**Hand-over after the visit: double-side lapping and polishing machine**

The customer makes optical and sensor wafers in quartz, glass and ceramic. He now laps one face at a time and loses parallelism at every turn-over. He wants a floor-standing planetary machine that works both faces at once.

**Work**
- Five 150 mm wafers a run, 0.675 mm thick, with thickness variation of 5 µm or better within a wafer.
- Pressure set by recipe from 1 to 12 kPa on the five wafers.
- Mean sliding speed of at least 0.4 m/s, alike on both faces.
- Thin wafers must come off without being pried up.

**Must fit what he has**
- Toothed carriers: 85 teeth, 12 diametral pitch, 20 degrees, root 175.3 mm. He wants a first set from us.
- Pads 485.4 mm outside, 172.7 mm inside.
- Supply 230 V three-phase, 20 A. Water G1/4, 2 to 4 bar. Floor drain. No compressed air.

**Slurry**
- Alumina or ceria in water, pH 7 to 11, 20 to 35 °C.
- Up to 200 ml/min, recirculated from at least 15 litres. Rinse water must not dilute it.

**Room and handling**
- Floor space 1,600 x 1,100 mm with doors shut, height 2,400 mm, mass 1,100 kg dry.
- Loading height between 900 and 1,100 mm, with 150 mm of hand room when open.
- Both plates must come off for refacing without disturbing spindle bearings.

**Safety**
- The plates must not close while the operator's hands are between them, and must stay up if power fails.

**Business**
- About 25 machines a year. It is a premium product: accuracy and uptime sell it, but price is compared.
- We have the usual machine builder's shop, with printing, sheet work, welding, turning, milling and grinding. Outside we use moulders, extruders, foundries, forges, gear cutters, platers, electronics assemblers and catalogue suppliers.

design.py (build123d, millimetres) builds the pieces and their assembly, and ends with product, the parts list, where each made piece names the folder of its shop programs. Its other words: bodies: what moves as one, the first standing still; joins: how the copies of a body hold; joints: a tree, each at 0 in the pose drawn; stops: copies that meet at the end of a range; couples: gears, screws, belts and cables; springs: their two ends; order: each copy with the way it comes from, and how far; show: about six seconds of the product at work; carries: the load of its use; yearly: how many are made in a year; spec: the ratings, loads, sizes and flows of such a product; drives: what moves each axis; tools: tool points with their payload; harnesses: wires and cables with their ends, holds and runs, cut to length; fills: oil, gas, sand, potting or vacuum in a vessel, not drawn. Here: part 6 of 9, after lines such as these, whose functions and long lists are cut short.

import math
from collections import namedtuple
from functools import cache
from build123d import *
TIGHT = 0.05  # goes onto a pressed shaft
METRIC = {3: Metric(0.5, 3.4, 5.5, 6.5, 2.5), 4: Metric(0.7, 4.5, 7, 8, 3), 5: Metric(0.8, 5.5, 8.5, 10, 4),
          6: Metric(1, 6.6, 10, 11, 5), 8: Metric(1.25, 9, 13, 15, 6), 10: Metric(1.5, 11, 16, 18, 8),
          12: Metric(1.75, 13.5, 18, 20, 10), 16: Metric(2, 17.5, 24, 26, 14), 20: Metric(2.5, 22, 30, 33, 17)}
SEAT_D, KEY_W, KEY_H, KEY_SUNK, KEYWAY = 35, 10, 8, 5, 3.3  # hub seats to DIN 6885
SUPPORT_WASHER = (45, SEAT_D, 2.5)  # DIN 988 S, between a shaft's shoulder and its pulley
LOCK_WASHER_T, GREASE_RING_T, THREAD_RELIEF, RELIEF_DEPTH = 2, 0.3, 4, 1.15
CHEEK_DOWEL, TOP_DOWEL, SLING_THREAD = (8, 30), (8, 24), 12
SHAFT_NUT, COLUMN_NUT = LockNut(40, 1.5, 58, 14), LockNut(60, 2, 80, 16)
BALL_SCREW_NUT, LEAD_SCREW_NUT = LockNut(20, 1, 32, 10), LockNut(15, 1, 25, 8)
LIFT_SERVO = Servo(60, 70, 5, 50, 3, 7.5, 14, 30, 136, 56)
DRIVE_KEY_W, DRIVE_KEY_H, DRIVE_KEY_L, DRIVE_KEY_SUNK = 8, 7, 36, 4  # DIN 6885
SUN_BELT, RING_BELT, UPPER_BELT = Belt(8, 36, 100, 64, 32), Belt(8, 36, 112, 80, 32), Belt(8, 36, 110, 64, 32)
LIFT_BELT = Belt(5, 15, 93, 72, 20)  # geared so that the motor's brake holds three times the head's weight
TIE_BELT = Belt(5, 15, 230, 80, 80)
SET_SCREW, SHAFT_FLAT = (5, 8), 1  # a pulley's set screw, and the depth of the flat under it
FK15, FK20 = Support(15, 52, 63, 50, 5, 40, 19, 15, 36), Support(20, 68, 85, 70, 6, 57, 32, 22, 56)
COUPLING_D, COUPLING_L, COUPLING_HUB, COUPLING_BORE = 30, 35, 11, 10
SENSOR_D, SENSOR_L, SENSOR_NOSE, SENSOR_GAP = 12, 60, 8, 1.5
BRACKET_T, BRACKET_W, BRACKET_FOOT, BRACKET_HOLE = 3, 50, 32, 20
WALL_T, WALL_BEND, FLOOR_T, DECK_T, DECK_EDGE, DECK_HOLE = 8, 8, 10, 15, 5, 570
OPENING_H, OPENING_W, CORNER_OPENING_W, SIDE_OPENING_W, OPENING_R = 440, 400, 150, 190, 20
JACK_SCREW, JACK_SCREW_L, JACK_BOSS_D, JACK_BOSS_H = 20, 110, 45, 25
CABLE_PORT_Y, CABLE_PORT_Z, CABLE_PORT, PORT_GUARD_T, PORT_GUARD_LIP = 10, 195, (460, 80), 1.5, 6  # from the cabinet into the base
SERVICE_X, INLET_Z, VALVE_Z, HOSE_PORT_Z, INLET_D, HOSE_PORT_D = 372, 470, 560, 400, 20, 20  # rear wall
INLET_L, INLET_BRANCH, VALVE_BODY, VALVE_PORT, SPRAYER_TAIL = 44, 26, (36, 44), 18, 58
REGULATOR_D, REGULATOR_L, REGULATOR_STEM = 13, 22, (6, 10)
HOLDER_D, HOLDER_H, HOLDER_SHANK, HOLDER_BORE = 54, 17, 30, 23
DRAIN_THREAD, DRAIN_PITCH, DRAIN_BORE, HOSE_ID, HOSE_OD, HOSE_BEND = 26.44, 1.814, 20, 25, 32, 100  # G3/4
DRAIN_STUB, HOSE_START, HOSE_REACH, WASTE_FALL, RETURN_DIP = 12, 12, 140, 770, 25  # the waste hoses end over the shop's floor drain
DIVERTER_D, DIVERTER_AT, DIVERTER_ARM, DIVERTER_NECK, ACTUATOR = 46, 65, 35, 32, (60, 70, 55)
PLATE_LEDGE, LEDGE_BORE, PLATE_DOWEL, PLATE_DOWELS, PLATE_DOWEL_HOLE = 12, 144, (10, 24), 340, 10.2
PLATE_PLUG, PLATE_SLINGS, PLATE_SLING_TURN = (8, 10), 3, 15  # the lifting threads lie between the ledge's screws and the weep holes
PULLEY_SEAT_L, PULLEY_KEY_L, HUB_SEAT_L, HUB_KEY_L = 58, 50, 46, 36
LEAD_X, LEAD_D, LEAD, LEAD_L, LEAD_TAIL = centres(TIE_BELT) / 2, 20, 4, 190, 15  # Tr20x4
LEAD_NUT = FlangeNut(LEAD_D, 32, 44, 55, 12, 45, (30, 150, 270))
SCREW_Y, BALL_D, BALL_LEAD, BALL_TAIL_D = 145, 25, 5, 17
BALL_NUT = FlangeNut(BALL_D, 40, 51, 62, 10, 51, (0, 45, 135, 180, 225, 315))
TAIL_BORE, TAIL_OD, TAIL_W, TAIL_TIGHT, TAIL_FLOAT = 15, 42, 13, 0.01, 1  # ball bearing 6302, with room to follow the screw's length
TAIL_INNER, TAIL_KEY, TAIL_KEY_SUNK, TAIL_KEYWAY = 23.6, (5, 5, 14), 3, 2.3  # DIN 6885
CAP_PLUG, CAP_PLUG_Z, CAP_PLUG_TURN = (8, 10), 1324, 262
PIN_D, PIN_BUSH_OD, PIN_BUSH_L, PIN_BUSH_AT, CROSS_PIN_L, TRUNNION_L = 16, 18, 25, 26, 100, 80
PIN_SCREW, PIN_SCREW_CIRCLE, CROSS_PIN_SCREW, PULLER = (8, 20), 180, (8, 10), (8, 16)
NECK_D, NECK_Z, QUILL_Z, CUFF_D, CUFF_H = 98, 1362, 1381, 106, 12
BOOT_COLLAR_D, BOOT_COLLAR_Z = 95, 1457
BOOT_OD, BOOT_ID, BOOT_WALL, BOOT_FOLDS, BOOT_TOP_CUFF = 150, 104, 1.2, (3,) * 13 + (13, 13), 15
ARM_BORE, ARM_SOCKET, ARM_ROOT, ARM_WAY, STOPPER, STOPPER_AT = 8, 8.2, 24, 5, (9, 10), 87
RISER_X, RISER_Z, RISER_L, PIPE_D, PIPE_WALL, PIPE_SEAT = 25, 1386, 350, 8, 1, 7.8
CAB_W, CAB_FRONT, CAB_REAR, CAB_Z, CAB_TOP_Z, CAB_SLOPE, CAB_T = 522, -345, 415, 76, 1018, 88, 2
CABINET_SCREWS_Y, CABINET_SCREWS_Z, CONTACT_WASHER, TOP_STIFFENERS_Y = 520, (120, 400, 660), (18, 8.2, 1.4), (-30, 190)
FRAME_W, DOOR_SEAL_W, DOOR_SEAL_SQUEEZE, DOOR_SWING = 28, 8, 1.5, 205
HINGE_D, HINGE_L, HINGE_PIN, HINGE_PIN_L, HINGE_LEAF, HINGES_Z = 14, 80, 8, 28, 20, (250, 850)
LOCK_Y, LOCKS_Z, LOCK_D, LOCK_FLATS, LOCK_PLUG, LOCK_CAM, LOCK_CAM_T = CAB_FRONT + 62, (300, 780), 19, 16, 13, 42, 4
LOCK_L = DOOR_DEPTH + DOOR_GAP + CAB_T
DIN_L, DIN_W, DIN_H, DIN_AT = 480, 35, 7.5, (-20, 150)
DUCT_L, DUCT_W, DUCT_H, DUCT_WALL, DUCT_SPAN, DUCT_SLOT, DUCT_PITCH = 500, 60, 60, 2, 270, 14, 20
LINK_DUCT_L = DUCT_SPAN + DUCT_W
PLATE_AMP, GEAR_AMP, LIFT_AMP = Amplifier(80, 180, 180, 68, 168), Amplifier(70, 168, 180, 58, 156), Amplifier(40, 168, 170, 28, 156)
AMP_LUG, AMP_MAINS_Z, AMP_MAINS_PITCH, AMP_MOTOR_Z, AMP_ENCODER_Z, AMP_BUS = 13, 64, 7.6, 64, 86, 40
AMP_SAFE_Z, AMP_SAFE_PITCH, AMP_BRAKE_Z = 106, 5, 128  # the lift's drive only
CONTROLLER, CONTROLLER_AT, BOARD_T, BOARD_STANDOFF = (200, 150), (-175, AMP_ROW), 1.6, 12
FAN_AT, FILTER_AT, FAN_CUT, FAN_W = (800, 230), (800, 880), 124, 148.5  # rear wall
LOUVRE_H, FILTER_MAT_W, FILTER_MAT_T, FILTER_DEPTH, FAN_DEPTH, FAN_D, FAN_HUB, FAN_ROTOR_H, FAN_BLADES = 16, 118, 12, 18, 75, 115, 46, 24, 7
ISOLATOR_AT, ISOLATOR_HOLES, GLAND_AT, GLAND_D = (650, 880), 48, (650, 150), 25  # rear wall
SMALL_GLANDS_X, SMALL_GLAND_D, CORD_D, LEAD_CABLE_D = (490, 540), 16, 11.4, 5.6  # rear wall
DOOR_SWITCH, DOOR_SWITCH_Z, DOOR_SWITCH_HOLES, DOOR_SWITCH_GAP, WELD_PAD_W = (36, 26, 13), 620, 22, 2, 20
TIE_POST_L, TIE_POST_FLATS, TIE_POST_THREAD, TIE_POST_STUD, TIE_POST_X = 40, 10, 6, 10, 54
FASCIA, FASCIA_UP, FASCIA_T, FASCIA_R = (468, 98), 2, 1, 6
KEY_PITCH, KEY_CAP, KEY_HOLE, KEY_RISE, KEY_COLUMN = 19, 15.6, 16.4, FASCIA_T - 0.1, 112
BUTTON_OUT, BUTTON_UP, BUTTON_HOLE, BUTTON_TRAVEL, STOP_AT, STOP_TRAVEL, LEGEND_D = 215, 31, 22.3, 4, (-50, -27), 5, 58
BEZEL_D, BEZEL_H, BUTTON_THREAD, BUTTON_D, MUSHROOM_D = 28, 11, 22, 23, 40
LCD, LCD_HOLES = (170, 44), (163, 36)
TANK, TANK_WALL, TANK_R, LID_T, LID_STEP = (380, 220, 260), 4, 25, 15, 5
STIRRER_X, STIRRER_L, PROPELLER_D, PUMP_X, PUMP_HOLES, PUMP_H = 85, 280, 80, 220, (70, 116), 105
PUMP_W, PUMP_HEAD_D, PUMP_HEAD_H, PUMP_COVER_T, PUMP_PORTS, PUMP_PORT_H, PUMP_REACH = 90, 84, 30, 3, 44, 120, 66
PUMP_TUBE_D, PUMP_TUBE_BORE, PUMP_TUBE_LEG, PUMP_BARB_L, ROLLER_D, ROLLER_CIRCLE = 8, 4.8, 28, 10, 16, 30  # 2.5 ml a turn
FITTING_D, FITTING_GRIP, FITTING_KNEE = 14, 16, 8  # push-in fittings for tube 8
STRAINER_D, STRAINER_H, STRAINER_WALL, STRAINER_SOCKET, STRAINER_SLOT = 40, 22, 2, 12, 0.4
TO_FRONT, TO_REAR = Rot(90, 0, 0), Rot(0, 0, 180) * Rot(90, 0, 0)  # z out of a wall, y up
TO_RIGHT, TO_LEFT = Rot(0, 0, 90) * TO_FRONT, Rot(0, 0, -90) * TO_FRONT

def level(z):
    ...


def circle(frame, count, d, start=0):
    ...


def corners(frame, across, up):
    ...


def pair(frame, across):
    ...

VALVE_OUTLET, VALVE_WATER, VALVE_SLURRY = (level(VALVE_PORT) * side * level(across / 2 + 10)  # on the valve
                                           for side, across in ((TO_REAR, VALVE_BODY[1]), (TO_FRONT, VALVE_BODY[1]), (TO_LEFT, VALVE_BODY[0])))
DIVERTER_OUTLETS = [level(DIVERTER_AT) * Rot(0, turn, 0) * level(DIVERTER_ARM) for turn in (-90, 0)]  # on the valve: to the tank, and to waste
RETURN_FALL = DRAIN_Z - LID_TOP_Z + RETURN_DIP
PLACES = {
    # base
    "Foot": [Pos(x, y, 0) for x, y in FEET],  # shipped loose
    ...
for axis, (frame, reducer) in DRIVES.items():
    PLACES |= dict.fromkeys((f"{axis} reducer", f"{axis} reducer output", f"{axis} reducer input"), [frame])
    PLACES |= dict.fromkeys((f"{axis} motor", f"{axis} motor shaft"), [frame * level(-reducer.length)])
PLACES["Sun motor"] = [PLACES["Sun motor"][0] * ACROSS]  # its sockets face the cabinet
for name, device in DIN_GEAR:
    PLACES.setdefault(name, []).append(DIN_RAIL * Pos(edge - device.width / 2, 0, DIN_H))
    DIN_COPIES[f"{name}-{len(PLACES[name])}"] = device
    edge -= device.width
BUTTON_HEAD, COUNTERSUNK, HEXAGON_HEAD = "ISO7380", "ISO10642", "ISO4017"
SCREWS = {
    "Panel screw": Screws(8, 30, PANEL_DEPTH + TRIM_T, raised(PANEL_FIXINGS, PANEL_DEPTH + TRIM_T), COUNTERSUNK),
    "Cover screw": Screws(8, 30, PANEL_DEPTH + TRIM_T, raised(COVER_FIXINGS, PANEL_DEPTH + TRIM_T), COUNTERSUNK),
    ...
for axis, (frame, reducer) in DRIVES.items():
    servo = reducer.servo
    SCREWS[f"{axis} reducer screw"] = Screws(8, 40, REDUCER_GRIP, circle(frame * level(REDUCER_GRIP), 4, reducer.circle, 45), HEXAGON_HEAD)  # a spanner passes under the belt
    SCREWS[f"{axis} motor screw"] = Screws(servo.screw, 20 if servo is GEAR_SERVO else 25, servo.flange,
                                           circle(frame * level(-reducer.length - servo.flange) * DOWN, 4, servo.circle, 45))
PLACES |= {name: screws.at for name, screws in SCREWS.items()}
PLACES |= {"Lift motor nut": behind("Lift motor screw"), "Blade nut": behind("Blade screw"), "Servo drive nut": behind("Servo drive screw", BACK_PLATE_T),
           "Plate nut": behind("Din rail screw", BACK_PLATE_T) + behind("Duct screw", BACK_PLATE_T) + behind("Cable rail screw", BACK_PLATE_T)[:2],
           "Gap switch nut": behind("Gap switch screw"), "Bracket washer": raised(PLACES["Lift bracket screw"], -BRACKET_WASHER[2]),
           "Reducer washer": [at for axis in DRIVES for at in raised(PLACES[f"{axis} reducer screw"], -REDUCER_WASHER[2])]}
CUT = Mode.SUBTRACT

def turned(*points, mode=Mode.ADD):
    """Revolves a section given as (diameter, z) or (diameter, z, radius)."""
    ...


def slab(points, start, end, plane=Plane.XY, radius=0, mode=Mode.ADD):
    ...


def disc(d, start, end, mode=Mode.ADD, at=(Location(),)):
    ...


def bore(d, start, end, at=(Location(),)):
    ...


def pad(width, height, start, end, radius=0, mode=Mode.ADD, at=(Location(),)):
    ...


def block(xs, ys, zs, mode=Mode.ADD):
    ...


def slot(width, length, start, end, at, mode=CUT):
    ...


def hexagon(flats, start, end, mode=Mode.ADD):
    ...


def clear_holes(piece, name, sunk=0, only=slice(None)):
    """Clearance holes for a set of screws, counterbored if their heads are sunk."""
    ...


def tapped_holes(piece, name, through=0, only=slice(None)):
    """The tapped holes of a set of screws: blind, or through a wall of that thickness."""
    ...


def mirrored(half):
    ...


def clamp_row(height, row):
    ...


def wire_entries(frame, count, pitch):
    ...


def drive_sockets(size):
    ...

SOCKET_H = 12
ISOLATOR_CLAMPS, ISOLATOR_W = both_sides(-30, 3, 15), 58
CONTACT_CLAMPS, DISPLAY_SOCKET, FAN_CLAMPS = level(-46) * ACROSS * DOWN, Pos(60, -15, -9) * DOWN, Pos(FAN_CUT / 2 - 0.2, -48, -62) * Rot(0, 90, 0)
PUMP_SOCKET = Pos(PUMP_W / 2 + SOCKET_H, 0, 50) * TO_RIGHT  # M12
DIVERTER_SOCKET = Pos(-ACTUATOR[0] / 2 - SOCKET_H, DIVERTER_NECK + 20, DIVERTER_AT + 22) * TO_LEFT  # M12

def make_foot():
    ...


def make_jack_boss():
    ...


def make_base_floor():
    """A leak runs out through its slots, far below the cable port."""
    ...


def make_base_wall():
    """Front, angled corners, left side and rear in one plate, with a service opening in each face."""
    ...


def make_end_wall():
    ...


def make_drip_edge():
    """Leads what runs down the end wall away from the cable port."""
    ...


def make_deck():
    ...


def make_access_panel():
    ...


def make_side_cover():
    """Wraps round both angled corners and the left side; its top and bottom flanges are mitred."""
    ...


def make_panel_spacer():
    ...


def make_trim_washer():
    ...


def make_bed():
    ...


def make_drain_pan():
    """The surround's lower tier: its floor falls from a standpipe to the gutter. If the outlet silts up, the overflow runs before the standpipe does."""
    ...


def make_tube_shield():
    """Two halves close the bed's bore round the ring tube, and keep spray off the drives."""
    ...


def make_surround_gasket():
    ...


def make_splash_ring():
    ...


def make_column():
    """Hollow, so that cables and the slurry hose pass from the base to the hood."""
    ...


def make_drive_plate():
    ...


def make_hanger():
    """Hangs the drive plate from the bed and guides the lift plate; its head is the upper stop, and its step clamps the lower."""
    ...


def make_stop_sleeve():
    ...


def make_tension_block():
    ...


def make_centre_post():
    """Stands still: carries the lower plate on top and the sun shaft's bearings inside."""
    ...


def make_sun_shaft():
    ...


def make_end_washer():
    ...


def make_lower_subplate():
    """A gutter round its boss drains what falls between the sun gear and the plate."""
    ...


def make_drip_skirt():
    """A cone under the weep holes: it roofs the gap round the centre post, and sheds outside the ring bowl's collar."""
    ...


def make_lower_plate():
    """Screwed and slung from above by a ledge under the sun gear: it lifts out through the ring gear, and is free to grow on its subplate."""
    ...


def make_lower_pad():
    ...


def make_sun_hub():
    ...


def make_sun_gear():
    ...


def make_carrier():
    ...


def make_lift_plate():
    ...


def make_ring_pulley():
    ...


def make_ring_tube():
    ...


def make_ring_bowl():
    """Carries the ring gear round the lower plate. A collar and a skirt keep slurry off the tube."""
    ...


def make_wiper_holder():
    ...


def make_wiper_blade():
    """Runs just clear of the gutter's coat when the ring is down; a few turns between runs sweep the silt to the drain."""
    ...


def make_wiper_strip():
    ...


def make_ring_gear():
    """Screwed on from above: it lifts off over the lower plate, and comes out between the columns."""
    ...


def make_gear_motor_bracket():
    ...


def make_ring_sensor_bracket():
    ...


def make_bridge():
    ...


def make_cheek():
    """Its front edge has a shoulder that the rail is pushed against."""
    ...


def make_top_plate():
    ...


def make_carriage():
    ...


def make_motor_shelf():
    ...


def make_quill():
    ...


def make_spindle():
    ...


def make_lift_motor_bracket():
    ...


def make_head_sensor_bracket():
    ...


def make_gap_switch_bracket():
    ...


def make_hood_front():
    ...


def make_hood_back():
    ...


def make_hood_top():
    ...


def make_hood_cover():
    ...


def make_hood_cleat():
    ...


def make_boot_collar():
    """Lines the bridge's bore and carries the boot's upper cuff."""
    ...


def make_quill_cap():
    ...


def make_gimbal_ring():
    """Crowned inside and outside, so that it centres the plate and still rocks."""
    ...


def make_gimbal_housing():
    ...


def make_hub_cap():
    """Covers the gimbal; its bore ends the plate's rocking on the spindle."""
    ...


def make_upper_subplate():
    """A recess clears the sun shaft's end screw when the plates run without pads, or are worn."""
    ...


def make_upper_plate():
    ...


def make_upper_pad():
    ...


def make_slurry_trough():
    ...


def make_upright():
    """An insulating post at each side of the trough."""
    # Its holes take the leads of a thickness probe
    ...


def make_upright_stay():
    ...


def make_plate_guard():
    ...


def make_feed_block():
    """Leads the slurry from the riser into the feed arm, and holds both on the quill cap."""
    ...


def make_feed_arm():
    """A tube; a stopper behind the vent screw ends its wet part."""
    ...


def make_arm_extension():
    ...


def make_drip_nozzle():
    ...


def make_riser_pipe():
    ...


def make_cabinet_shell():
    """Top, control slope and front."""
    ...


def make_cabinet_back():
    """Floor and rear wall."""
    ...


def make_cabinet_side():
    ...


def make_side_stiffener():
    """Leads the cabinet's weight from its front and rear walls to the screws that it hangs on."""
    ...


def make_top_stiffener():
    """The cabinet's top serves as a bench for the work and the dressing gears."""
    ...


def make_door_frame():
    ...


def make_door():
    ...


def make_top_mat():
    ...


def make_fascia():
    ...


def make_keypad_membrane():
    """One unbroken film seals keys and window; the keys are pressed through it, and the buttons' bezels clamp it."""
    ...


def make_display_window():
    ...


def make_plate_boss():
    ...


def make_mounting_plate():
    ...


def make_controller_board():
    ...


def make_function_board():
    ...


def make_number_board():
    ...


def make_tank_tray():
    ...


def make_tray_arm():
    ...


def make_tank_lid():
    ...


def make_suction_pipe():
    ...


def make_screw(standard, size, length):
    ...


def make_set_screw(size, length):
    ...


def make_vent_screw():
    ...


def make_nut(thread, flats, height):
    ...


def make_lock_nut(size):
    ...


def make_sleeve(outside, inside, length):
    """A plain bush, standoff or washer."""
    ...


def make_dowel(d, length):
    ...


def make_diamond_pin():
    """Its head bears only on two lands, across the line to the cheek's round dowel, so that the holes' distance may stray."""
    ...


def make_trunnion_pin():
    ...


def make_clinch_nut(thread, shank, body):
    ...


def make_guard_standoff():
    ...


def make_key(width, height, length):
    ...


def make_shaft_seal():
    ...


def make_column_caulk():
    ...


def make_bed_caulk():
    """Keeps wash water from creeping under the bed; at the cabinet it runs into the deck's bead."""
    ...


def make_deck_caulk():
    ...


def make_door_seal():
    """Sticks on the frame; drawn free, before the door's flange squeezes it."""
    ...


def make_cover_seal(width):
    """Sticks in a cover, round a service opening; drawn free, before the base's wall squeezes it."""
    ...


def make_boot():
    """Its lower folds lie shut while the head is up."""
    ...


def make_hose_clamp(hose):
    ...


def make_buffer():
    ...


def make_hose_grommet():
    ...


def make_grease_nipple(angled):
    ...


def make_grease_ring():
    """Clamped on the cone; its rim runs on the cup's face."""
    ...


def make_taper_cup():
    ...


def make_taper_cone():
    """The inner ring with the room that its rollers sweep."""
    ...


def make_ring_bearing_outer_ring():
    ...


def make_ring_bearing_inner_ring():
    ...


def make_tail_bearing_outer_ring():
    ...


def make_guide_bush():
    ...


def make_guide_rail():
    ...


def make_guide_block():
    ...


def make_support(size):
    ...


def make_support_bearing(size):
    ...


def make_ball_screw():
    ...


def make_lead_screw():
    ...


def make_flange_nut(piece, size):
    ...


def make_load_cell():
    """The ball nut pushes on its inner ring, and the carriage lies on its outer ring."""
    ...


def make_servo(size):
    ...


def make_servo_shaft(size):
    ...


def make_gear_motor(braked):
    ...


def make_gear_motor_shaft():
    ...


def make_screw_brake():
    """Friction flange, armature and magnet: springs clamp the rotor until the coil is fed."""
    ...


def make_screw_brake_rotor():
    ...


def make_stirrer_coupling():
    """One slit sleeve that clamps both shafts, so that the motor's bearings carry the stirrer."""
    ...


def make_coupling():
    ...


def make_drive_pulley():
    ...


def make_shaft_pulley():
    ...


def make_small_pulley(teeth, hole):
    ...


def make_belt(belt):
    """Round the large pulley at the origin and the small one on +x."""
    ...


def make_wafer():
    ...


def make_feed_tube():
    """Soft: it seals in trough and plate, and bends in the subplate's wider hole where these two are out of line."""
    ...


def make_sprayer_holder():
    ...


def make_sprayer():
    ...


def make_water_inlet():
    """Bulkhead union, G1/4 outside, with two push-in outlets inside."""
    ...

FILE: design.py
def make_rinse_valve():
    """Passes slurry from its side to its top; energised, it passes water from below instead."""
    with BuildPart() as valve:
        pad(*VALVE_BODY, 0, 26, 3)
        pad(30, 36, 26, 62, 6)
        pad(22, 22, 34, 56, at=[Pos(0, 26, 0)])  # socket
        disc(FITTING_D, -10, 0, at=[VALVE_OUTLET, VALVE_WATER, VALVE_SLURRY])  # push-in ports
        bore(5, -VALVE_BODY[1], VALVE_BODY[1], [level(VALVE_PORT) * TO_REAR])
        bore(5, 0, VALVE_BODY[0], [level(VALVE_PORT) * TO_LEFT])
        bore(REGULATOR_STEM[0] - 2 * TIGHT, -REGULATOR_STEM[1], 0, [VALVE_WATER])
        tapped_holes("Rinse valve", "Valve screw", through=8)
    return valve.part


def make_flow_regulator():
    """Plugs into the valve's water port, so that the rinse runs into the trough without splashing out."""
    with BuildPart() as regulator:
        disc(REGULATOR_D, 0, REGULATOR_L)
        disc(REGULATOR_STEM[0], -REGULATOR_STEM[1], 0)
        bore(4, -REGULATOR_STEM[1], REGULATOR_L)
    return regulator.part


def make_tube_fitting(outlet):
    """The pipe that it grips ends at its origin."""
    with BuildPart() as fitting:
        disc(FITTING_D, -FITTING_GRIP, FITTING_KNEE + FITTING_D / 2)
        disc(FITTING_D - 1, -FITTING_GRIP - FITTING_KNEE, 0, at=[outlet])
        bore(PIPE_D - 2 * TIGHT, -FITTING_GRIP, 0)
        bore(PIPE_D - 2 * PIPE_WALL, 0, FITTING_KNEE + PIPE_D / 2)
        bore(PIPE_D - 2.5 * PIPE_WALL, -FITTING_GRIP - FITTING_KNEE, 0, [outlet])
    return fitting.part


def make_drain_diverter():
    """Its spring leads the pan straight on to waste; energised, while slurry is fed, it leads the pan aside to the tank."""
    stem = level(DIVERTER_AT) * Rot(-90, 0, 0)
    with BuildPart() as valve:
        turned((0, -DRAIN_STUB), (DRAIN_THREAD, -DRAIN_STUB), (DRAIN_THREAD, 0), (HOSE_OD, 0), (HOSE_OD, DIVERTER_AT - DIVERTER_ARM),
               (DIVERTER_D, DIVERTER_AT - DIVERTER_ARM, 2), (DIVERTER_D, DIVERTER_AT + DIVERTER_ARM, 2), (0, DIVERTER_AT + DIVERTER_ARM))
        disc(DIVERTER_D - 6, -DIVERTER_ARM, 0, at=DIVERTER_OUTLETS[:1])
        disc(DRAIN_BORE, 0, DIVERTER_NECK, at=[stem])
        pad(*ACTUATOR[:2], DIVERTER_NECK, DIVERTER_NECK + ACTUATOR[2], 6, at=[stem])
        disc(12, -SOCKET_H, 0, at=[DIVERTER_SOCKET])
        bore(DRAIN_BORE, -DRAIN_STUB, DIVERTER_AT + DIVERTER_ARM)
        bore(DRAIN_BORE - 0.2, -DIVERTER_ARM, 0, DIVERTER_OUTLETS[:1])
        bore(DRAIN_THREAD, -DRAIN_STUB - 2, 0, DIVERTER_OUTLETS)
    return valve.part


def make_drain_barb():
    with BuildPart() as barb:
        disc(DRAIN_THREAD, -DRAIN_STUB, 0)
        hexagon(32, 0, 10)
        turned((0, 10), (HOSE_ID, 10), (HOSE_ID, 36), (HOSE_ID + 1, 36), (HOSE_ID - 2, 46), (0, 46))
        bore(DRAIN_BORE, -DRAIN_STUB, 46)
    return barb.part


def make_drain_hose(fall):
    with BuildPart() as hose:
        with BuildLine(Plane.YZ):
            FilletPolyline((0, 0), (0, HOSE_REACH), (-fall, HOSE_REACH), radius=HOSE_BEND)
        with BuildSketch():
            Circle(HOSE_OD / 2)
            Circle(HOSE_ID / 2, mode=CUT)
        sweep()
    return hose.part


def make_slurry_tank():
    with BuildPart() as tank:
        pad(TANK[0], TANK[1], 0, TANK[2], TANK_R)
        pad(TANK[0] - 2 * TANK_WALL, TANK[1] - 2 * TANK_WALL, TANK_WALL, TANK[2], TANK_R - TANK_WALL, CUT)
    return tank.part


def make_suction_strainer():
    """Keeps chips out of pump, nozzle and lap; the pipe ends at its origin."""
    with BuildPart() as strainer:
        disc(STRAINER_D, -STRAINER_H, 0)
        disc(FITTING_D, 0, STRAINER_SOCKET)
        bore(STRAINER_D - 2 * STRAINER_WALL, STRAINER_WALL - STRAINER_H, -STRAINER_WALL)
        bore(PIPE_D - 2 * PIPE_WALL, -STRAINER_WALL, 0)
        bore(PIPE_D - 2 * TIGHT, 0, STRAINER_SOCKET)
        pad(2 * STRAINER_D, STRAINER_SLOT, 2 * STRAINER_WALL - STRAINER_H, -2 * STRAINER_WALL, mode=CUT, at=[Rot(0, 0, turn) for turn in range(0, 180, 10)])
    return strainer.part


def make_stirrer():
    with BuildPart() as stirrer:
        disc(COUPLING_BORE, 0, STIRRER_L)
        disc(20, STIRRER_L - 18, STIRRER_L)
        with Locations(*[at * Rot(30, 0, 0) for at in circle(level(STIRRER_L - 9), 3, PROPELLER_D / 2 + 6)]):
            Box(PROPELLER_D / 2 - 6, 16, 1.5)
    return stirrer.part


def make_pump():
    """Its rollers squeeze the tube against the wall of the head; the tube's ends sit on the barbs of two ports."""
    ports, track, top = pair(level(PUMP_PORT_H) * TO_REAR, PUMP_PORTS), PUMP_PORTS + PUMP_TUBE_D, PUMP_H + PUMP_HEAD_H
    with BuildPart() as pump:
        pad(PUMP_HOLES[0] + 20, PUMP_HOLES[1] + 16, 0, 4, 6)
        pad(PUMP_W, PUMP_W, 4, PUMP_H, 8)
        disc(PUMP_HEAD_D, PUMP_H, top)
        disc(12, -SOCKET_H, 0, at=[PUMP_SOCKET])
        bore(track, PUMP_H + 4, top)
        block((-track / 2, track / 2), (0, PUMP_TUBE_LEG), (PUMP_H + 4, top), CUT)
        disc(PIPE_D, PUMP_TUBE_LEG + 2, PUMP_REACH, at=ports)
        disc(PUMP_TUBE_BORE + 0.6, PUMP_TUBE_LEG - PUMP_BARB_L, PUMP_TUBE_LEG, at=ports)
        bore(PUMP_TUBE_BORE - 1, PUMP_TUBE_LEG - PUMP_BARB_L, PUMP_REACH, ports)
        bore(10.1, PUMP_H - 30, PUMP_H + 4)
        clear_holes("Pump", "Pump screw")
    return pump.part


def make_pump_tube():
    with BuildPart() as tube:
        with BuildLine(Plane.XY.offset(PUMP_PORT_H)):
            CenterArc((0, 0), PUMP_PORTS / 2, 180, 180)
            for x in (-PUMP_PORTS / 2, PUMP_PORTS / 2):
                Line((x, 0), (x, PUMP_TUBE_LEG))
        with BuildSketch(Pos(-PUMP_PORTS / 2, PUMP_TUBE_LEG, PUMP_PORT_H) * TO_FRONT):
            Circle(PUMP_TUBE_D / 2)
            Circle(PUMP_TUBE_BORE / 2, mode=CUT)
        sweep()
    return tube.part


def make_pump_cover():
    with BuildPart() as cover:
        turned((0, 0), (PUMP_HEAD_D, 0), (PUMP_HEAD_D, -6), (PUMP_HEAD_D + 4, -6), (PUMP_HEAD_D + 4, PUMP_COVER_T, 2), (0, PUMP_COVER_T))
    return cover.part


def make_pump_rotor():
    with BuildPart() as rotor:
        disc(10, PUMP_H - 29.9, PUMP_H + 26)
        for z in (PUMP_H + 5, PUMP_H + 23):
            disc(ROLLER_CIRCLE + ROLLER_D + 2, z, z + 3)
        disc(ROLLER_D, PUMP_H + 8, PUMP_H + 23, at=circle(Location(), 3, ROLLER_CIRCLE, 30))
    return rotor.part


# ================================================================ Bought: cabinet fittings and electrics
def make_hinge_pin_half():
    with BuildPart() as half:
        turned((0, -HINGE_L / 2), (HINGE_D, -HINGE_L / 2, 5), (HINGE_D, 0), (HINGE_PIN, 0), (HINGE_PIN, HINGE_PIN_L), (0, HINGE_PIN_L))
        block((-HINGE_LEAF, 0), (-HINGE_D / 2, -2), (5 - HINGE_L / 2, -1))
    return half.part


def make_hinge_socket_half():
    with BuildPart() as half:
        turned((0, 0), (HINGE_D, 0), (HINGE_D, HINGE_L / 2, 5), (0, HINGE_L / 2))
        block((0, HINGE_LEAF), (-HINGE_D / 2, -2), (1, HINGE_L / 2 - 5))
        bore(HINGE_PIN + 0.1, 0, HINGE_PIN_L + 2)
    return half.part


def make_lock_barrel():
    with BuildPart() as barrel:
        disc(LOCK_D, 0.2 - LOCK_L, 0)
        pad(LOCK_D, LOCK_FLATS, -LOCK_L, 0, mode=Mode.INTERSECT)
        turned((0, 0), (23, 0), (23, 1.5), (21, 2.5), (0, 2.5))
        bore(LOCK_PLUG + 0.1, -LOCK_L, 3)
        bore(LOCK_PLUG + 2.1, 1, 3)
    return barrel.part


def make_lock_plug():
    with BuildPart() as plug:
        disc(LOCK_PLUG, -LOCK_L, 1.1)
        disc(LOCK_PLUG + 2, 1.1, 2.5)
        pad(7, 7, -LOCK_L - 5, -LOCK_L)
        pad(2.3, 7.8, -14, 3, mode=CUT)
    return plug.part


def make_lock_cam():
    """Its tip and flanks are ramps that draw the door onto its seal."""
    ramp = 2 * DOOR_SEAL_SQUEEZE
    with BuildPart() as cam:
        slot(16, LOCK_CAM + 8, -LOCK_CAM_T, 0, [Pos(LOCK_CAM / 2 - 4, 0, 0)], Mode.ADD)
        with BuildSketch(Plane.YZ.offset(LOCK_D / 2)):
            Polygon((2, 0), (8, -ramp), (8, 0), align=None)
            mirror(about=Plane.YZ)
        extrude(amount=LOCK_CAM, mode=CUT)
        turned((2 * LOCK_CAM - 14, 0), (2 * LOCK_CAM + 1, -ramp - 0.5), (2 * LOCK_CAM + 1, 0), mode=CUT)
        hexagon(12, -7, -LOCK_CAM_T)
        pad(7, 7, -5, 0, mode=CUT)
    return cam.part


def make_key_switch():
    with BuildPart() as key:
        pad(12, 12, 0, 7)
        pad(KEY_CAP, KEY_CAP, 7, BOARD_STANDOFF + KEY_RISE, 1)
    return key.part


def make_display():
    with BuildPart() as display:
        pad(*LCD, 0, BOARD_T)
        pad(150, 38, BOARD_T, BOARD_T + 9.5)
        pad(24, 6, -9, 0, at=[DISPLAY_SOCKET])
        clear_holes("Display", "Board screw", only=slice(8, 12))
    return display.part


def make_button_barrel():
    with BuildPart() as barrel:
        turned((0, -16), (BUTTON_THREAD, -16), (BUTTON_THREAD, 0), (BEZEL_D, 0), (BEZEL_D, BEZEL_H, 1), (BUTTON_D + 0.2, BEZEL_H), (BUTTON_D + 0.2, 1), (0, 1))
        bore(12.1, -14, 1)
    return barrel.part


def make_push_button():
    with BuildPart() as button:
        turned((0, -8), (12, -8), (12, 1 + BUTTON_TRAVEL), (BUTTON_D, 1 + BUTTON_TRAVEL), (BUTTON_D, BEZEL_H + 5, 2), (0, BEZEL_H + 5))
    return button.part


def make_stop_button():
    with BuildPart() as button:
        turned((0, -8), (12, -8), (12, 1 + STOP_TRAVEL), (BUTTON_D, 1 + STOP_TRAVEL), (BUTTON_D, 18), (MUSHROOM_D, 18), (MUSHROOM_D, 30, 7), (0, 32))
    return button.part


def make_button_contacts(blocks):
    """The fixing ring with the contact blocks that clip on it."""
    with BuildPart() as contacts:
        disc(BEZEL_D, -16, 0)
        pad(10 * blocks, 38, -46, -16)
        bore(BUTTON_THREAD, -15, 0)
        wire_entries(CONTACT_CLAMPS, 4, 8)
    return contacts.part


def make_stop_legend():
    with BuildPart() as legend:
        disc(LEGEND_D, 0, 1)
        bore(BUTTON_HOLE, 0, 1)
        block((-LEGEND_D, LEGEND_D), (-LEGEND_D, FASCIA_UP - FASCIA[1] / 2 - STOP_AT[1]), (0, 1), CUT)
    return legend.part


def make_din_rail():
    with BuildPart() as rail:
        slab(mirrored([(13.5, 0), (13.5, DIN_H - 1), (DIN_W / 2, DIN_H - 1), (DIN_W / 2, DIN_H), (12.5, DIN_H), (12.5, 1)]), -DIN_L / 2, DIN_L / 2, Plane.YZ)
        clear_holes("Din rail", "Din rail screw", only=slice(2))
    return rail.part


def make_din_device(size):
    with BuildPart() as case:
        pad(size.width, size.height, -5.5, size.shoulder)
        pad(size.width, size.nose, size.shoulder, size.depth)
        pad(size.width, DIN_W - 3, -5.5, 0, mode=CUT)
        pad(size.width, DIN_W + 0.2, -1.1, 0, mode=CUT)
        for row in size.clamps.values():
            wire_entries(clamp_row(size.height, row), row.count, row.pitch)
    return case.part


def slotted_duct(length):
    pad(length, DUCT_W, 0, DUCT_H)
    pad(length, DUCT_W - 2 * DUCT_WALL, DUCT_WALL, DUCT_H, mode=CUT)
    pad(length, 1, DUCT_H - 5, DUCT_H - 3, mode=CUT, at=[Pos(0, side * DUCT_W / 2, 0) for side in (-1, 1)])  # grooves for the cover
    pad(DUCT_SLOT, DUCT_W, 10, DUCT_H, mode=CUT, at=[Pos(x, 0, 0) for x in range((DUCT_PITCH - length) // 2, length // 2, DUCT_PITCH)])


def make_wire_duct():
    with BuildPart() as duct:
        slotted_duct(DUCT_L)
        clear_holes("Wire duct", "Duct screw", only=slice(2))
    return duct.part


def make_link_duct():
    """Its fingers are broken out where the other two ducts meet it."""
    with BuildPart() as duct:
        slotted_duct(LINK_DUCT_L)
        pad(DUCT_W + DUCT_PITCH - DUCT_SLOT, DUCT_W, DUCT_WALL, DUCT_H, mode=CUT, at=pair(Pos(0, DUCT_W / 2, 0), DUCT_SPAN))
        clear_holes("Link duct", "Duct screw", only=slice(4, 6))
    return duct.part


def make_duct_cover(length):
    half, t = DUCT_W / 2, 1.2
    with BuildPart() as cover:
        slab(mirrored([(half, DUCT_H), (half, DUCT_H - 3), (half - 0.5, DUCT_H - 3), (half, DUCT_H - 5), (half + t, DUCT_H - 5), (half + t, DUCT_H + t)]),
             -length / 2, length / 2, Plane.YZ)
    return cover.part


def make_servo_drive(size):
    sockets = drive_sockets(size)
    with BuildPart() as drive:
        pad(size.width, size.height, 0, 4)
        pad(size.width, size.height - 2 * AMP_LUG, 4, size.depth)
        pad(3, size.height, 8, 50, mode=CUT, at=[Pos(x, 0, 0) for x in range(8 - size.width // 2, size.width // 2 - 4, 8)])  # cooling fins
        bore(5, 0, 4, corners(Location(), size.holes_x, size.holes_y))
        wire_entries(sockets["mains"], 4, AMP_MAINS_PITCH)
        for name, width, height in (("motor", 31, 15.5), ("encoder", 18, 9), ("bus in", 20.5, 11.5), ("bus out", 20.5, 11.5)):
            pad(width, height, -8, 0, mode=CUT, at=[sockets[name]])
        if size is LIFT_AMP:
            wire_entries(sockets["hands"], 4, AMP_SAFE_PITCH)
            pad(16.7, 11.5, -8, 0, mode=CUT, at=[sockets["gap"]])
            pad(11, 15.5, -8, 0, mode=CUT, at=[sockets["brake"]])
    return drive.part


def make_filter(fan):
    """Louvres, a room for the mat, and a throat; struts in it carry the fan's motor, or only back the mat."""
    depth = FAN_DEPTH if fan else FILTER_DEPTH
    with BuildPart() as grille:
        pad(FAN_W, FAN_W, 0, LOUVRE_H)
        chamfer(grille.edges().group_by(Axis.Z)[-1], 6)
        pad(FAN_CUT - 0.4, FAN_CUT - 0.4, -depth, 0)
        slab(mirrored([(FAN_CUT / 2 - 0.2, -CAB_T - 6), (FAN_CUT / 2 + 0.6, -CAB_T)]), -15, 15, Plane.XZ)  # catches
        pad(105, 6, FILTER_MAT_T, LOUVRE_H, mode=CUT, at=[Pos(0, y, 0) for y in range(-50, 51, 10)])
        pad(FILTER_MAT_W, FILTER_MAT_W, 0, FILTER_MAT_T, mode=CUT)
        bore(FAN_D, -depth, 0)
        pad(FAN_D + 2, 5, -depth, 4 - depth, at=[Rot(0, 0, turn) for turn in (45, 135)])
        if fan:
            disc(FAN_HUB, -depth, 6 - depth)
            disc(FAN_HUB - 8, 6 - depth, FAN_ROTOR_H + 4 - depth)
            wire_entries(FAN_CLAMPS, 2, 5)
    return grille.part


def make_filter_mat():
    with BuildPart() as mat:
        pad(FILTER_MAT_W, FILTER_MAT_W, 0, FILTER_MAT_T)
    return mat.part


def make_fan_rotor():
    span = (FAN_D - FAN_HUB) / 2
    with BuildPart() as rotor:
        disc(FAN_HUB, 0, FAN_ROTOR_H)
        with Locations(*[at * Rot(40, 0, 0) for at in circle(level(FAN_ROTOR_H / 2), FAN_BLADES, FAN_HUB + span - 6)]):
            Box(span, 24, 1.5)
        bore(FAN_HUB - 7.9, 0, FAN_ROTOR_H - 2.95)
    return rotor.part


def make_isolator_plate():
    with BuildPart() as plate:
        pad(64, 64, 0, 6, 3)
        bore(8.1, 0, 6)
        clear_holes("Isolator plate", "Isolator screw", sunk=3)
    return plate.part


def make_isolator_body():
    with BuildPart() as body:
        pad(ISOLATOR_W, ISOLATOR_W, -50, -CAB_T, 3)
        for row in ISOLATOR_CLAMPS.values():
            wire_entries(clamp_row(ISOLATOR_W, row), row.count, row.pitch)
        bore(8.1, -20, 0)
        tapped_holes("Isolator body", "Isolator screw", through=12)
    return body.part


def make_isolator_knob():
    with BuildPart() as knob:
        disc(8, -19.9, 6.1)
        disc(38, 6.1, 12)
        pad(10, 44, 12, 32, 3)
    return knob.part


def make_gland(thread, flats, height, cable):
    """Drawn tight on its cable."""
    with BuildPart() as gland:
        disc(thread, -10, 0)
        hexagon(flats, 0, 6)
        turned((0, 6), (flats - 1, 6), (flats - 1, height, flats / 5), (0, height))
        bore(cable + 2, -10, height - 10)
        bore(cable, 0, height)
    return gland.part


def make_door_switch():
    """The switch and its coded magnet have one shape."""
    with BuildPart() as case:
        pad(*DOOR_SWITCH[:2], 0, DOOR_SWITCH[2], 3)
        bore(METRIC[4].clear, 0, DOOR_SWITCH[2], pair(Location(), DOOR_SWITCH_HOLES))
    return case.part


def make_port_guard():
    """Lines the port through the end wall and the cabinet's side."""
    wall, t, lip = WALL_T + CAB_T, PORT_GUARD_T, PORT_GUARD_LIP
    with BuildPart() as guard:
        pad(*CABLE_PORT, 0, wall, OPENING_R)
        for z in (-t, wall):
            pad(*[side + 2 * lip for side in CABLE_PORT], z, z + t, OPENING_R + lip)
        pad(*[side - 2 * t for side in CABLE_PORT], -t, wall + t, OPENING_R - t, CUT)
    return guard.part


def make_tie_post():
    with BuildPart() as post:
        hexagon(TIE_POST_FLATS, 0, TIE_POST_L)
        disc(TIE_POST_THREAD, -TIE_POST_STUD, 0)
    return post.part


def make_sensor():
    """With the nut that lies behind the bracket."""
    with BuildPart() as sensor:
        disc(SENSOR_D, -SENSOR_L, 0)
        hexagon(17, -SENSOR_NOSE - BRACKET_T - 4, -SENSOR_NOSE - BRACKET_T)
    return sensor.part


# ================================================================ The machine
def placed(name, piece):
    return [at * piece for at in PLACES[name]]


def screw_set(name):
    screws = SCREWS[name]
    return placed(name, make_screw(screws.standard, screws.size, screws.length))


if __name__ == "__main__":
    assembly = Compound(children=[
        *placed("Foot", make_foot()),  # Foot
        *placed("Jack screw", make_screw(HEXAGON_HEAD, JACK_SCREW, JACK_SCREW_L)),  # Jack screw
        *placed("Jack nut", make_nut(JACK_SCREW, 30, 10)),  # Jack nut
        *placed("Jack boss", make_jack_boss()),  # Jack boss
        *placed("Base floor", make_base_floor()),  # Base floor

        *placed("Base wall", make_base_wall()),  # Base wall
        *placed("Deck", make_deck()),  # Deck
        *placed("Drip edge", make_drip_edge()),  # Drip edge
        *placed("End wall", make_end_wall()),  # End wall
        *placed("Access panel", make_access_panel()),  # Access panel
        *placed("Side cover", make_side_cover()),  # Side cover
        *placed("Panel seal", make_cover_seal(OPENING_W)),  # Panel seal
        *placed("Side seal", make_cover_seal(SIDE_OPENING_W)),  # Side seal
        *placed("Corner seal", make_cover_seal(CORNER_OPENING_W)),  # Corner seal
        *placed("Panel spacer", make_panel_spacer()),  # Panel spacer
        *placed("Trim washer", make_trim_washer()),  # Trim washer
        *placed("Sprayer holder", make_sprayer_holder()),  # Sprayer holder
        *placed("Sprayer nut", make_nut(HOLDER_SHANK, 38, 6)),  # Sprayer nut
        *placed("Sprayer", make_sprayer()),  # Sprayer
        *placed("Water inlet", make_water_inlet()),  # Water inlet
        *placed("Inlet nut", make_nut(INLET_D, 24, 5)),  # Inlet nut
        *placed("Rinse valve", make_rinse_valve()),  # Rinse valve
        *placed("Flow regulator", make_flow_regulator()),  # Flow regulator
        *placed("Hose grommet", make_hose_grommet()),  # Hose grommet
        *placed("Deck caulk", make_deck_caulk()),  # Deck caulk
        *placed("Bed", make_bed()),  # Bed
        *placed("Drain pan", make_drain_pan()),  # Drain pan
        *placed("Tube shield", make_tube_shield()),  # Tube shield
        *placed("Surround gasket", make_surround_gasket()),  # Surround gasket
        *placed("Splash ring", make_splash_ring()),  # Splash ring
        *placed("Drain barb", make_drain_barb()),  # Drain barb
        *placed("Drain diverter", make_drain_diverter()),  # Drain diverter
        *placed("Drain hose", make_drain_hose(RETURN_FALL)),  # Drain hose
        *placed("Waste hose", make_drain_hose(WASTE_FALL)),  # Waste hose
        *placed("Drain clamp", make_hose_clamp(HOSE_OD)),  # Drain clamp
        *placed("Column", make_column()),  # Column
        *placed("Column caulk", make_column_caulk()),  # Column caulk
        *placed("Bed caulk", make_bed_caulk()),  # Bed caulk
        *placed("Column nut", make_lock_nut(COLUMN_NUT)),  # Column nut
        *placed("Drive plate", make_drive_plate()),  # Drive plate
        *placed("Centre post", make_centre_post()),  # Centre post
        *placed("Sun shaft", make_sun_shaft()),  # Sun shaft
        *placed("Hanger", make_hanger()),  # Hanger
        *placed("Stop sleeve", make_stop_sleeve()),  # Stop sleeve
        *placed("Sun bearing cup", make_taper_cup()),  # Sun bearing cup
        *placed("Sun bearing cone", make_taper_cone()),  # Sun bearing cone
        *placed("Shaft nut", make_lock_nut(SHAFT_NUT)),  # Shaft nut
        *placed("Grease ring", make_grease_ring()),  # Grease ring
        *placed("Grease nipple", make_grease_nipple(angled=False)),  # Grease nipple
        *placed("Support washer", make_sleeve(*SUPPORT_WASHER)),  # Support washer
        *placed("Shaft pulley", make_shaft_pulley()),  # Shaft pulley
        *placed("Pulley key", make_key(KEY_W, KEY_H, PULLEY_KEY_L)),  # Pulley key
        *placed("Hub key", make_key(KEY_W, KEY_H, HUB_KEY_L)),  # Hub key
        *placed("End washer", make_end_washer()),  # End washer
        *placed("Lock washer", make_sleeve(16.6, 10.7, LOCK_WASHER_T)),  # Lock washer
        *placed("Shaft seal", make_shaft_seal()),  # Shaft seal
        *placed("Lower subplate", make_lower_subplate()),  # Lower subplate
        *placed("Drip skirt", make_drip_skirt()),  # Drip skirt
        *placed("Lower plate", make_lower_plate()),  # Lower plate
        *placed("Plate plug", make_set_screw(*PLATE_PLUG)),  # Plate plug
        *placed("Lower pad", make_lower_pad()),  # Lower pad
        *placed("Sun hub", make_sun_hub()),  # Sun hub
        *placed("Sun gear", make_sun_gear()),  # Sun gear
        *placed("Carrier", make_carrier()),  # Carrier
        *placed("Wafer", make_wafer()),  # Wafer
        *placed("Sun belt", make_belt(SUN_BELT)),  # Sun belt
        *placed("Drive pulley", make_drive_pulley()),  # Drive pulley
        *placed("Drive key", make_key(DRIVE_KEY_W, DRIVE_KEY_H, DRIVE_KEY_L)),  # Drive key
        *placed("Tension block", make_tension_block()),  # Tension block
        *placed("Tension nut", make_nut(6, 10, 5.2)),  # Tension nut
        *placed("Lift plate", make_lift_plate()),  # Lift plate
        *placed("Guide bush", make_guide_bush()),  # Guide bush
        *placed("Ring bearing outer ring", make_ring_bearing_outer_ring()),  # Ring bearing outer ring
        *placed("Ring bearing inner ring", make_ring_bearing_inner_ring()),  # Ring bearing inner ring
        *placed("Ring pulley", make_ring_pulley()),  # Ring pulley
        *placed("Ring tube", make_ring_tube()),  # Ring tube
        *placed("Ring bowl", make_ring_bowl()),  # Ring bowl
        *placed("Ring gear", make_ring_gear()),  # Ring gear
        *placed("Wiper holder", make_wiper_holder()),  # Wiper holder
        *placed("Wiper blade", make_wiper_blade()),  # Wiper blade
        *placed("Wiper strip", make_wiper_strip()),  # Wiper strip
        *placed("Ring belt", make_belt(RING_BELT)),  # Ring belt
        *placed("Lead screw", make_lead_screw()),  # Lead screw
        *placed("Lead support", make_support(FK15)),  # Lead support
        *placed("Lead support bearing", make_support_bearing(FK15)),  # Lead support bearing
        *placed("Lead nut", make_flange_nut("Lead nut", LEAD_NUT)),  # Lead nut
        *placed("Tie pulley", make_small_pulley(TIE_BELT.large, LEAD_D)),  # Tie pulley
        *placed("Lead lock nut", make_lock_nut(LEAD_SCREW_NUT)),  # Lead lock nut
        *placed("Tie belt", make_belt(TIE_BELT)),  # Tie belt
        *placed("Gear motor bracket", make_gear_motor_bracket()),  # Gear motor bracket
        *placed("Coupling", make_coupling()),  # Coupling
        *placed("Stirrer coupling", make_stirrer_coupling()),  # Stirrer coupling
        *placed("Ring lift motor", make_gear_motor(braked=True)),  # Ring lift motor
        *placed("Ring lift motor shaft", make_gear_motor_shaft()),  # Ring lift motor shaft
        *placed("Ring sensor bracket", make_ring_sensor_bracket()),  # Ring sensor bracket
        *placed("Ring sensor", make_sensor()),  # Ring sensor
        *placed("Ring sensor nut", make_nut(SENSOR_D, 17, 4)),  # Ring sensor nut
        *placed("Bridge", make_bridge()),  # Bridge
        *placed("Cheek", make_cheek()),  # Cheek
        *placed("Cheek dowel", make_dowel(*CHEEK_DOWEL)),  # Cheek dowel
        *placed("Diamond pin", make_diamond_pin()),  # Diamond pin
        *placed("Top dowel", make_dowel(*TOP_DOWEL)),  # Top dowel
        *placed("Plate dowel", make_dowel(*PLATE_DOWEL)),  # Plate dowel
        *placed("Top plate", make_top_plate()),  # Top plate
        *placed("Guide rail", make_guide_rail()),  # Guide rail
        *placed("Guide block", make_guide_block()),  # Guide block
        *placed("Block nipple", make_grease_nipple(angled=True)),  # Block nipple
        *placed("Carriage", make_carriage()),  # Carriage
        *placed("Motor shelf", make_motor_shelf()),  # Motor shelf
        *screw_set("Shelf screw"),  # Shelf screw
        *placed("Quill", make_quill()),  # Quill
        *placed("Spindle", make_spindle()),  # Spindle
        *placed("Spindle bearing cup", make_taper_cup()),  # Spindle bearing cup
        *placed("Spindle bearing cone", make_taper_cone()),  # Spindle bearing cone
        *placed("Upper belt", make_belt(UPPER_BELT)),  # Upper belt
        *placed("Ball screw", make_ball_screw()),  # Ball screw
        *placed("Screw support", make_support(FK20)),  # Screw support
        *placed("Screw support bearing", make_support_bearing(FK20)),  # Screw support bearing
        *placed("Screw lock nut", make_lock_nut(BALL_SCREW_NUT)),  # Screw lock nut
        *placed("Ball nut", make_flange_nut("Ball nut", BALL_NUT)),  # Ball nut
        *placed("Load cell", make_load_cell()),  # Load cell
        *placed("Tail bearing outer ring", make_tail_bearing_outer_ring()),  # Tail bearing outer ring
        *placed("Tail bearing inner ring", make_sleeve(TAIL_INNER, TAIL_BORE, TAIL_W)),  # Tail bearing inner ring
        *placed("Screw brake", make_screw_brake()),  # Screw brake
        *placed("Screw brake rotor", make_screw_brake_rotor()),  # Screw brake rotor
        *placed("Brake key", make_key(*TAIL_KEY)),  # Brake key
        *placed("Gap switch bracket", make_gap_switch_bracket()),  # Gap switch bracket
        *placed("Gap switch", make_door_switch()),  # Gap switch
        *placed("Gap magnet", make_door_switch()),  # Gap magnet
        *placed("Screw pulley", make_small_pulley(LIFT_BELT.large, BALL_TAIL_D)),  # Screw pulley
        *placed("Lift pulley", make_small_pulley(LIFT_BELT.small, LIFT_SERVO.shaft)),  # Lift pulley
        *placed("Pulley set screw", make_set_screw(*SET_SCREW)),  # Pulley set screw
        *placed("Lift belt", make_belt(LIFT_BELT)),  # Lift belt
        *placed("Lift motor", make_servo(LIFT_SERVO)),  # Lift motor
        *placed("Lift motor shaft", make_servo_shaft(LIFT_SERVO)),  # Lift motor shaft
        *placed("Lift motor bracket", make_lift_motor_bracket()),  # Lift motor bracket
        *placed("Buffer", make_buffer()),  # Buffer
        *placed("Head sensor bracket", make_head_sensor_bracket()),  # Head sensor bracket
        *placed("Head sensor", make_sensor()),  # Head sensor
        *placed("Head sensor nut", make_nut(SENSOR_D, 17, 4)),  # Head sensor nut
        *placed("Hood front", make_hood_front()),  # Hood front
        *placed("Hood back", make_hood_back()),  # Hood back
        *placed("Hood top", make_hood_top()),  # Hood top
        *placed("Hood cleat", make_hood_cleat()),  # Hood cleat
        *placed("Hood cover", make_hood_cover()),  # Hood cover
        *placed("Hood cover nut", make_clinch_nut(5, 6.4, 8.7)),  # Hood cover nut
        *placed("Boot collar", make_boot_collar()),  # Boot collar
        *placed("Boot", make_boot()),  # Boot
        *placed("Quill cap", make_quill_cap()),  # Quill cap
        *placed("Upper boot clamp", make_hose_clamp(BOOT_COLLAR_D + 2 * BOOT_WALL)),  # Upper boot clamp
        *placed("Lower boot clamp", make_hose_clamp(CUFF_D + 2 * BOOT_WALL)),  # Lower boot clamp
        *placed("Gimbal ring", make_gimbal_ring()),  # Gimbal ring
        *placed("Gimbal housing", make_gimbal_housing()),  # Gimbal housing
        *placed("Hub cap", make_hub_cap()),  # Hub cap
        *placed("Cap plug", make_set_screw(*CAP_PLUG)),  # Cap plug
        *placed("Gimbal bush", make_sleeve(PIN_BUSH_OD, PIN_D + 0.05, PIN_BUSH_L)),  # Gimbal bush
        *placed("Cross pin", make_dowel(PIN_D, CROSS_PIN_L)),  # Cross pin
        *placed("Trunnion pin", make_trunnion_pin()),  # Trunnion pin
        *placed("Pin set screw", make_set_screw(*PIN_SCREW)),  # Pin set screw
        *placed("Cross pin screw", make_set_screw(*CROSS_PIN_SCREW)),  # Cross pin screw
        *placed("Feed tube", make_feed_tube()),  # Feed tube
        *placed("Upper pad", make_upper_pad()),  # Upper pad
        *placed("Upper plate", make_upper_plate()),  # Upper plate
        *placed("Upper subplate", make_upper_subplate()),  # Upper subplate
        *placed("Slurry trough", make_slurry_trough()),  # Slurry trough
        *placed("Upright", make_upright()),  # Upright
        *placed("Upright stay", make_upright_stay()),  # Upright stay
        *placed("Plate guard", make_plate_guard()),  # Plate guard
        *placed("Guard standoff", make_guard_standoff()),  # Guard standoff
        *placed("Feed block", make_feed_block()),  # Feed block
        *placed("Feed arm", make_feed_arm()),  # Feed arm
        *placed("Riser pipe", make_riser_pipe()),  # Riser pipe
        *placed("Arm extension", make_arm_extension()),  # Arm extension
        *placed("Drip nozzle", make_drip_nozzle()),  # Drip nozzle
        *placed("Vent screw", make_vent_screw()),  # Vent screw
        *placed("Arm stopper", make_dowel(*STOPPER)),  # Arm stopper
        *placed("Arm nut", make_nut(3, 5.5, 2.4)),  # Arm nut
        *placed("Cabinet shell", make_cabinet_shell()),  # Cabinet shell
        *placed("Cabinet back", make_cabinet_back()),  # Cabinet back
        *placed("Cabinet side", make_cabinet_side()),  # Cabinet side
        *placed("Side stiffener", make_side_stiffener()),  # Side stiffener
        *placed("Top stiffener", make_top_stiffener()),  # Top stiffener
        *placed("Contact washer", make_sleeve(*CONTACT_WASHER)),  # Contact washer
        *placed("Door frame", make_door_frame()),  # Door frame
        *placed("Door", make_door()),  # Door
        *placed("Door seal", make_door_seal()),  # Door seal
        *placed("Hinge pin half", make_hinge_pin_half()),  # Hinge pin half
        *placed("Hinge socket half", make_hinge_socket_half()),  # Hinge socket half
        *placed("Lock barrel", make_lock_barrel()),  # Lock barrel
        *placed("Lock plug", make_lock_plug()),  # Lock plug
        *placed("Lock cam", make_lock_cam()),  # Lock cam
        *placed("Lock nut", make_nut(LOCK_D, 22, 3)),  # Lock nut
        *placed("Top mat", make_top_mat()),  # Top mat
        *placed("Fascia", make_fascia()),  # Fascia
        *placed("Keypad membrane", make_keypad_membrane()),  # Keypad membrane
        *placed("Display window", make_display_window()),  # Display window
        *placed("Display", make_display()),  # Display
        *placed("Function board", make_function_board()),  # Function board
        *placed("Number board", make_number_board()),  # Number board
        *placed("White key", make_key_switch()),  # White key
        *placed("Yellow key", make_key_switch()),  # Yellow key
        *placed("Red key", make_key_switch()),  # Red key
        *placed("Green key", make_key_switch()),  # Green key
        *placed("Panel standoff", make_sleeve(4.2, 3, BOARD_STANDOFF)),  # Panel standoff
        *placed("Button barrel", make_button_barrel()),  # Button barrel
        *placed("Hand button", make_push_button()),  # Hand button
        *placed("Reset button", make_push_button()),  # Reset button
        *placed("Button contacts", make_button_contacts(1)),  # Button contacts
        *placed("Stop legend", make_stop_legend()),  # Stop legend
        *placed("Stop barrel", make_button_barrel()),  # Stop barrel
        *placed("Stop button", make_stop_button()),  # Stop button
        *placed("Stop contacts", make_button_contacts(2)),  # Stop contacts
        *placed("Mounting plate", make_mounting_plate()),  # Mounting plate
        *placed("Plate boss", make_plate_boss()),  # Plate boss
        *placed("Din rail", make_din_rail()),  # Din rail
        *placed("Wire duct", make_wire_duct()),  # Wire duct
        *placed("Controller standoff", make_sleeve(4.2, 3, BOARD_STANDOFF)),  # Controller standoff
        *placed("Controller board", make_controller_board()),  # Controller board
        *placed("Upper servo drive", make_servo_drive(PLATE_AMP)),  # Upper servo drive
        *placed("Gear servo drive", make_servo_drive(GEAR_AMP)),  # Gear servo drive
        *placed("Lift servo drive", make_servo_drive(LIFT_AMP)),  # Lift servo drive
        *placed("Filter fan", make_filter(fan=True)),  # Filter fan
        *placed("Outlet filter", make_filter(fan=False)),  # Outlet filter
        *placed("Fan rotor", make_fan_rotor()),  # Fan rotor
        *placed("Fan mat", make_filter_mat()),  # Fan mat
        *placed("Outlet mat", make_filter_mat()),  # Outlet mat
        *placed("Mains gland", make_gland(GLAND_D, 30, 30, CORD_D)),  # Mains gland
        *placed("Gland nut", make_nut(GLAND_D, 30, 5)),  # Gland nut
        *placed("Isolator plate", make_isolator_plate()),  # Isolator plate
        *placed("Isolator body", make_isolator_body()),  # Isolator body
        *placed("Isolator knob", make_isolator_knob()),  # Isolator knob
        *placed("Tank tray", make_tank_tray()),  # Tank tray
        *placed("Tray arm", make_tray_arm()),  # Tray arm
        *placed("Slurry tank", make_slurry_tank()),  # Slurry tank
        *placed("Tank lid", make_tank_lid()),  # Tank lid
        *placed("Stirrer motor", make_gear_motor(braked=False)),  # Stirrer motor
        *placed("Stirrer motor shaft", make_gear_motor_shaft()),  # Stirrer motor shaft
        *placed("Stirrer", make_stirrer()),  # Stirrer
        *placed("Pump", make_pump()),  # Pump
        *placed("Pump rotor", make_pump_rotor()),  # Pump rotor
        *placed("Pump tube", make_pump_tube()),  # Pump tube
        *placed("Pump cover", make_pump_cover()),  # Pump cover
        *placed("Suction pipe", make_suction_pipe()),  # Suction pipe
        *placed("Suction strainer", make_suction_strainer()),  # Suction strainer
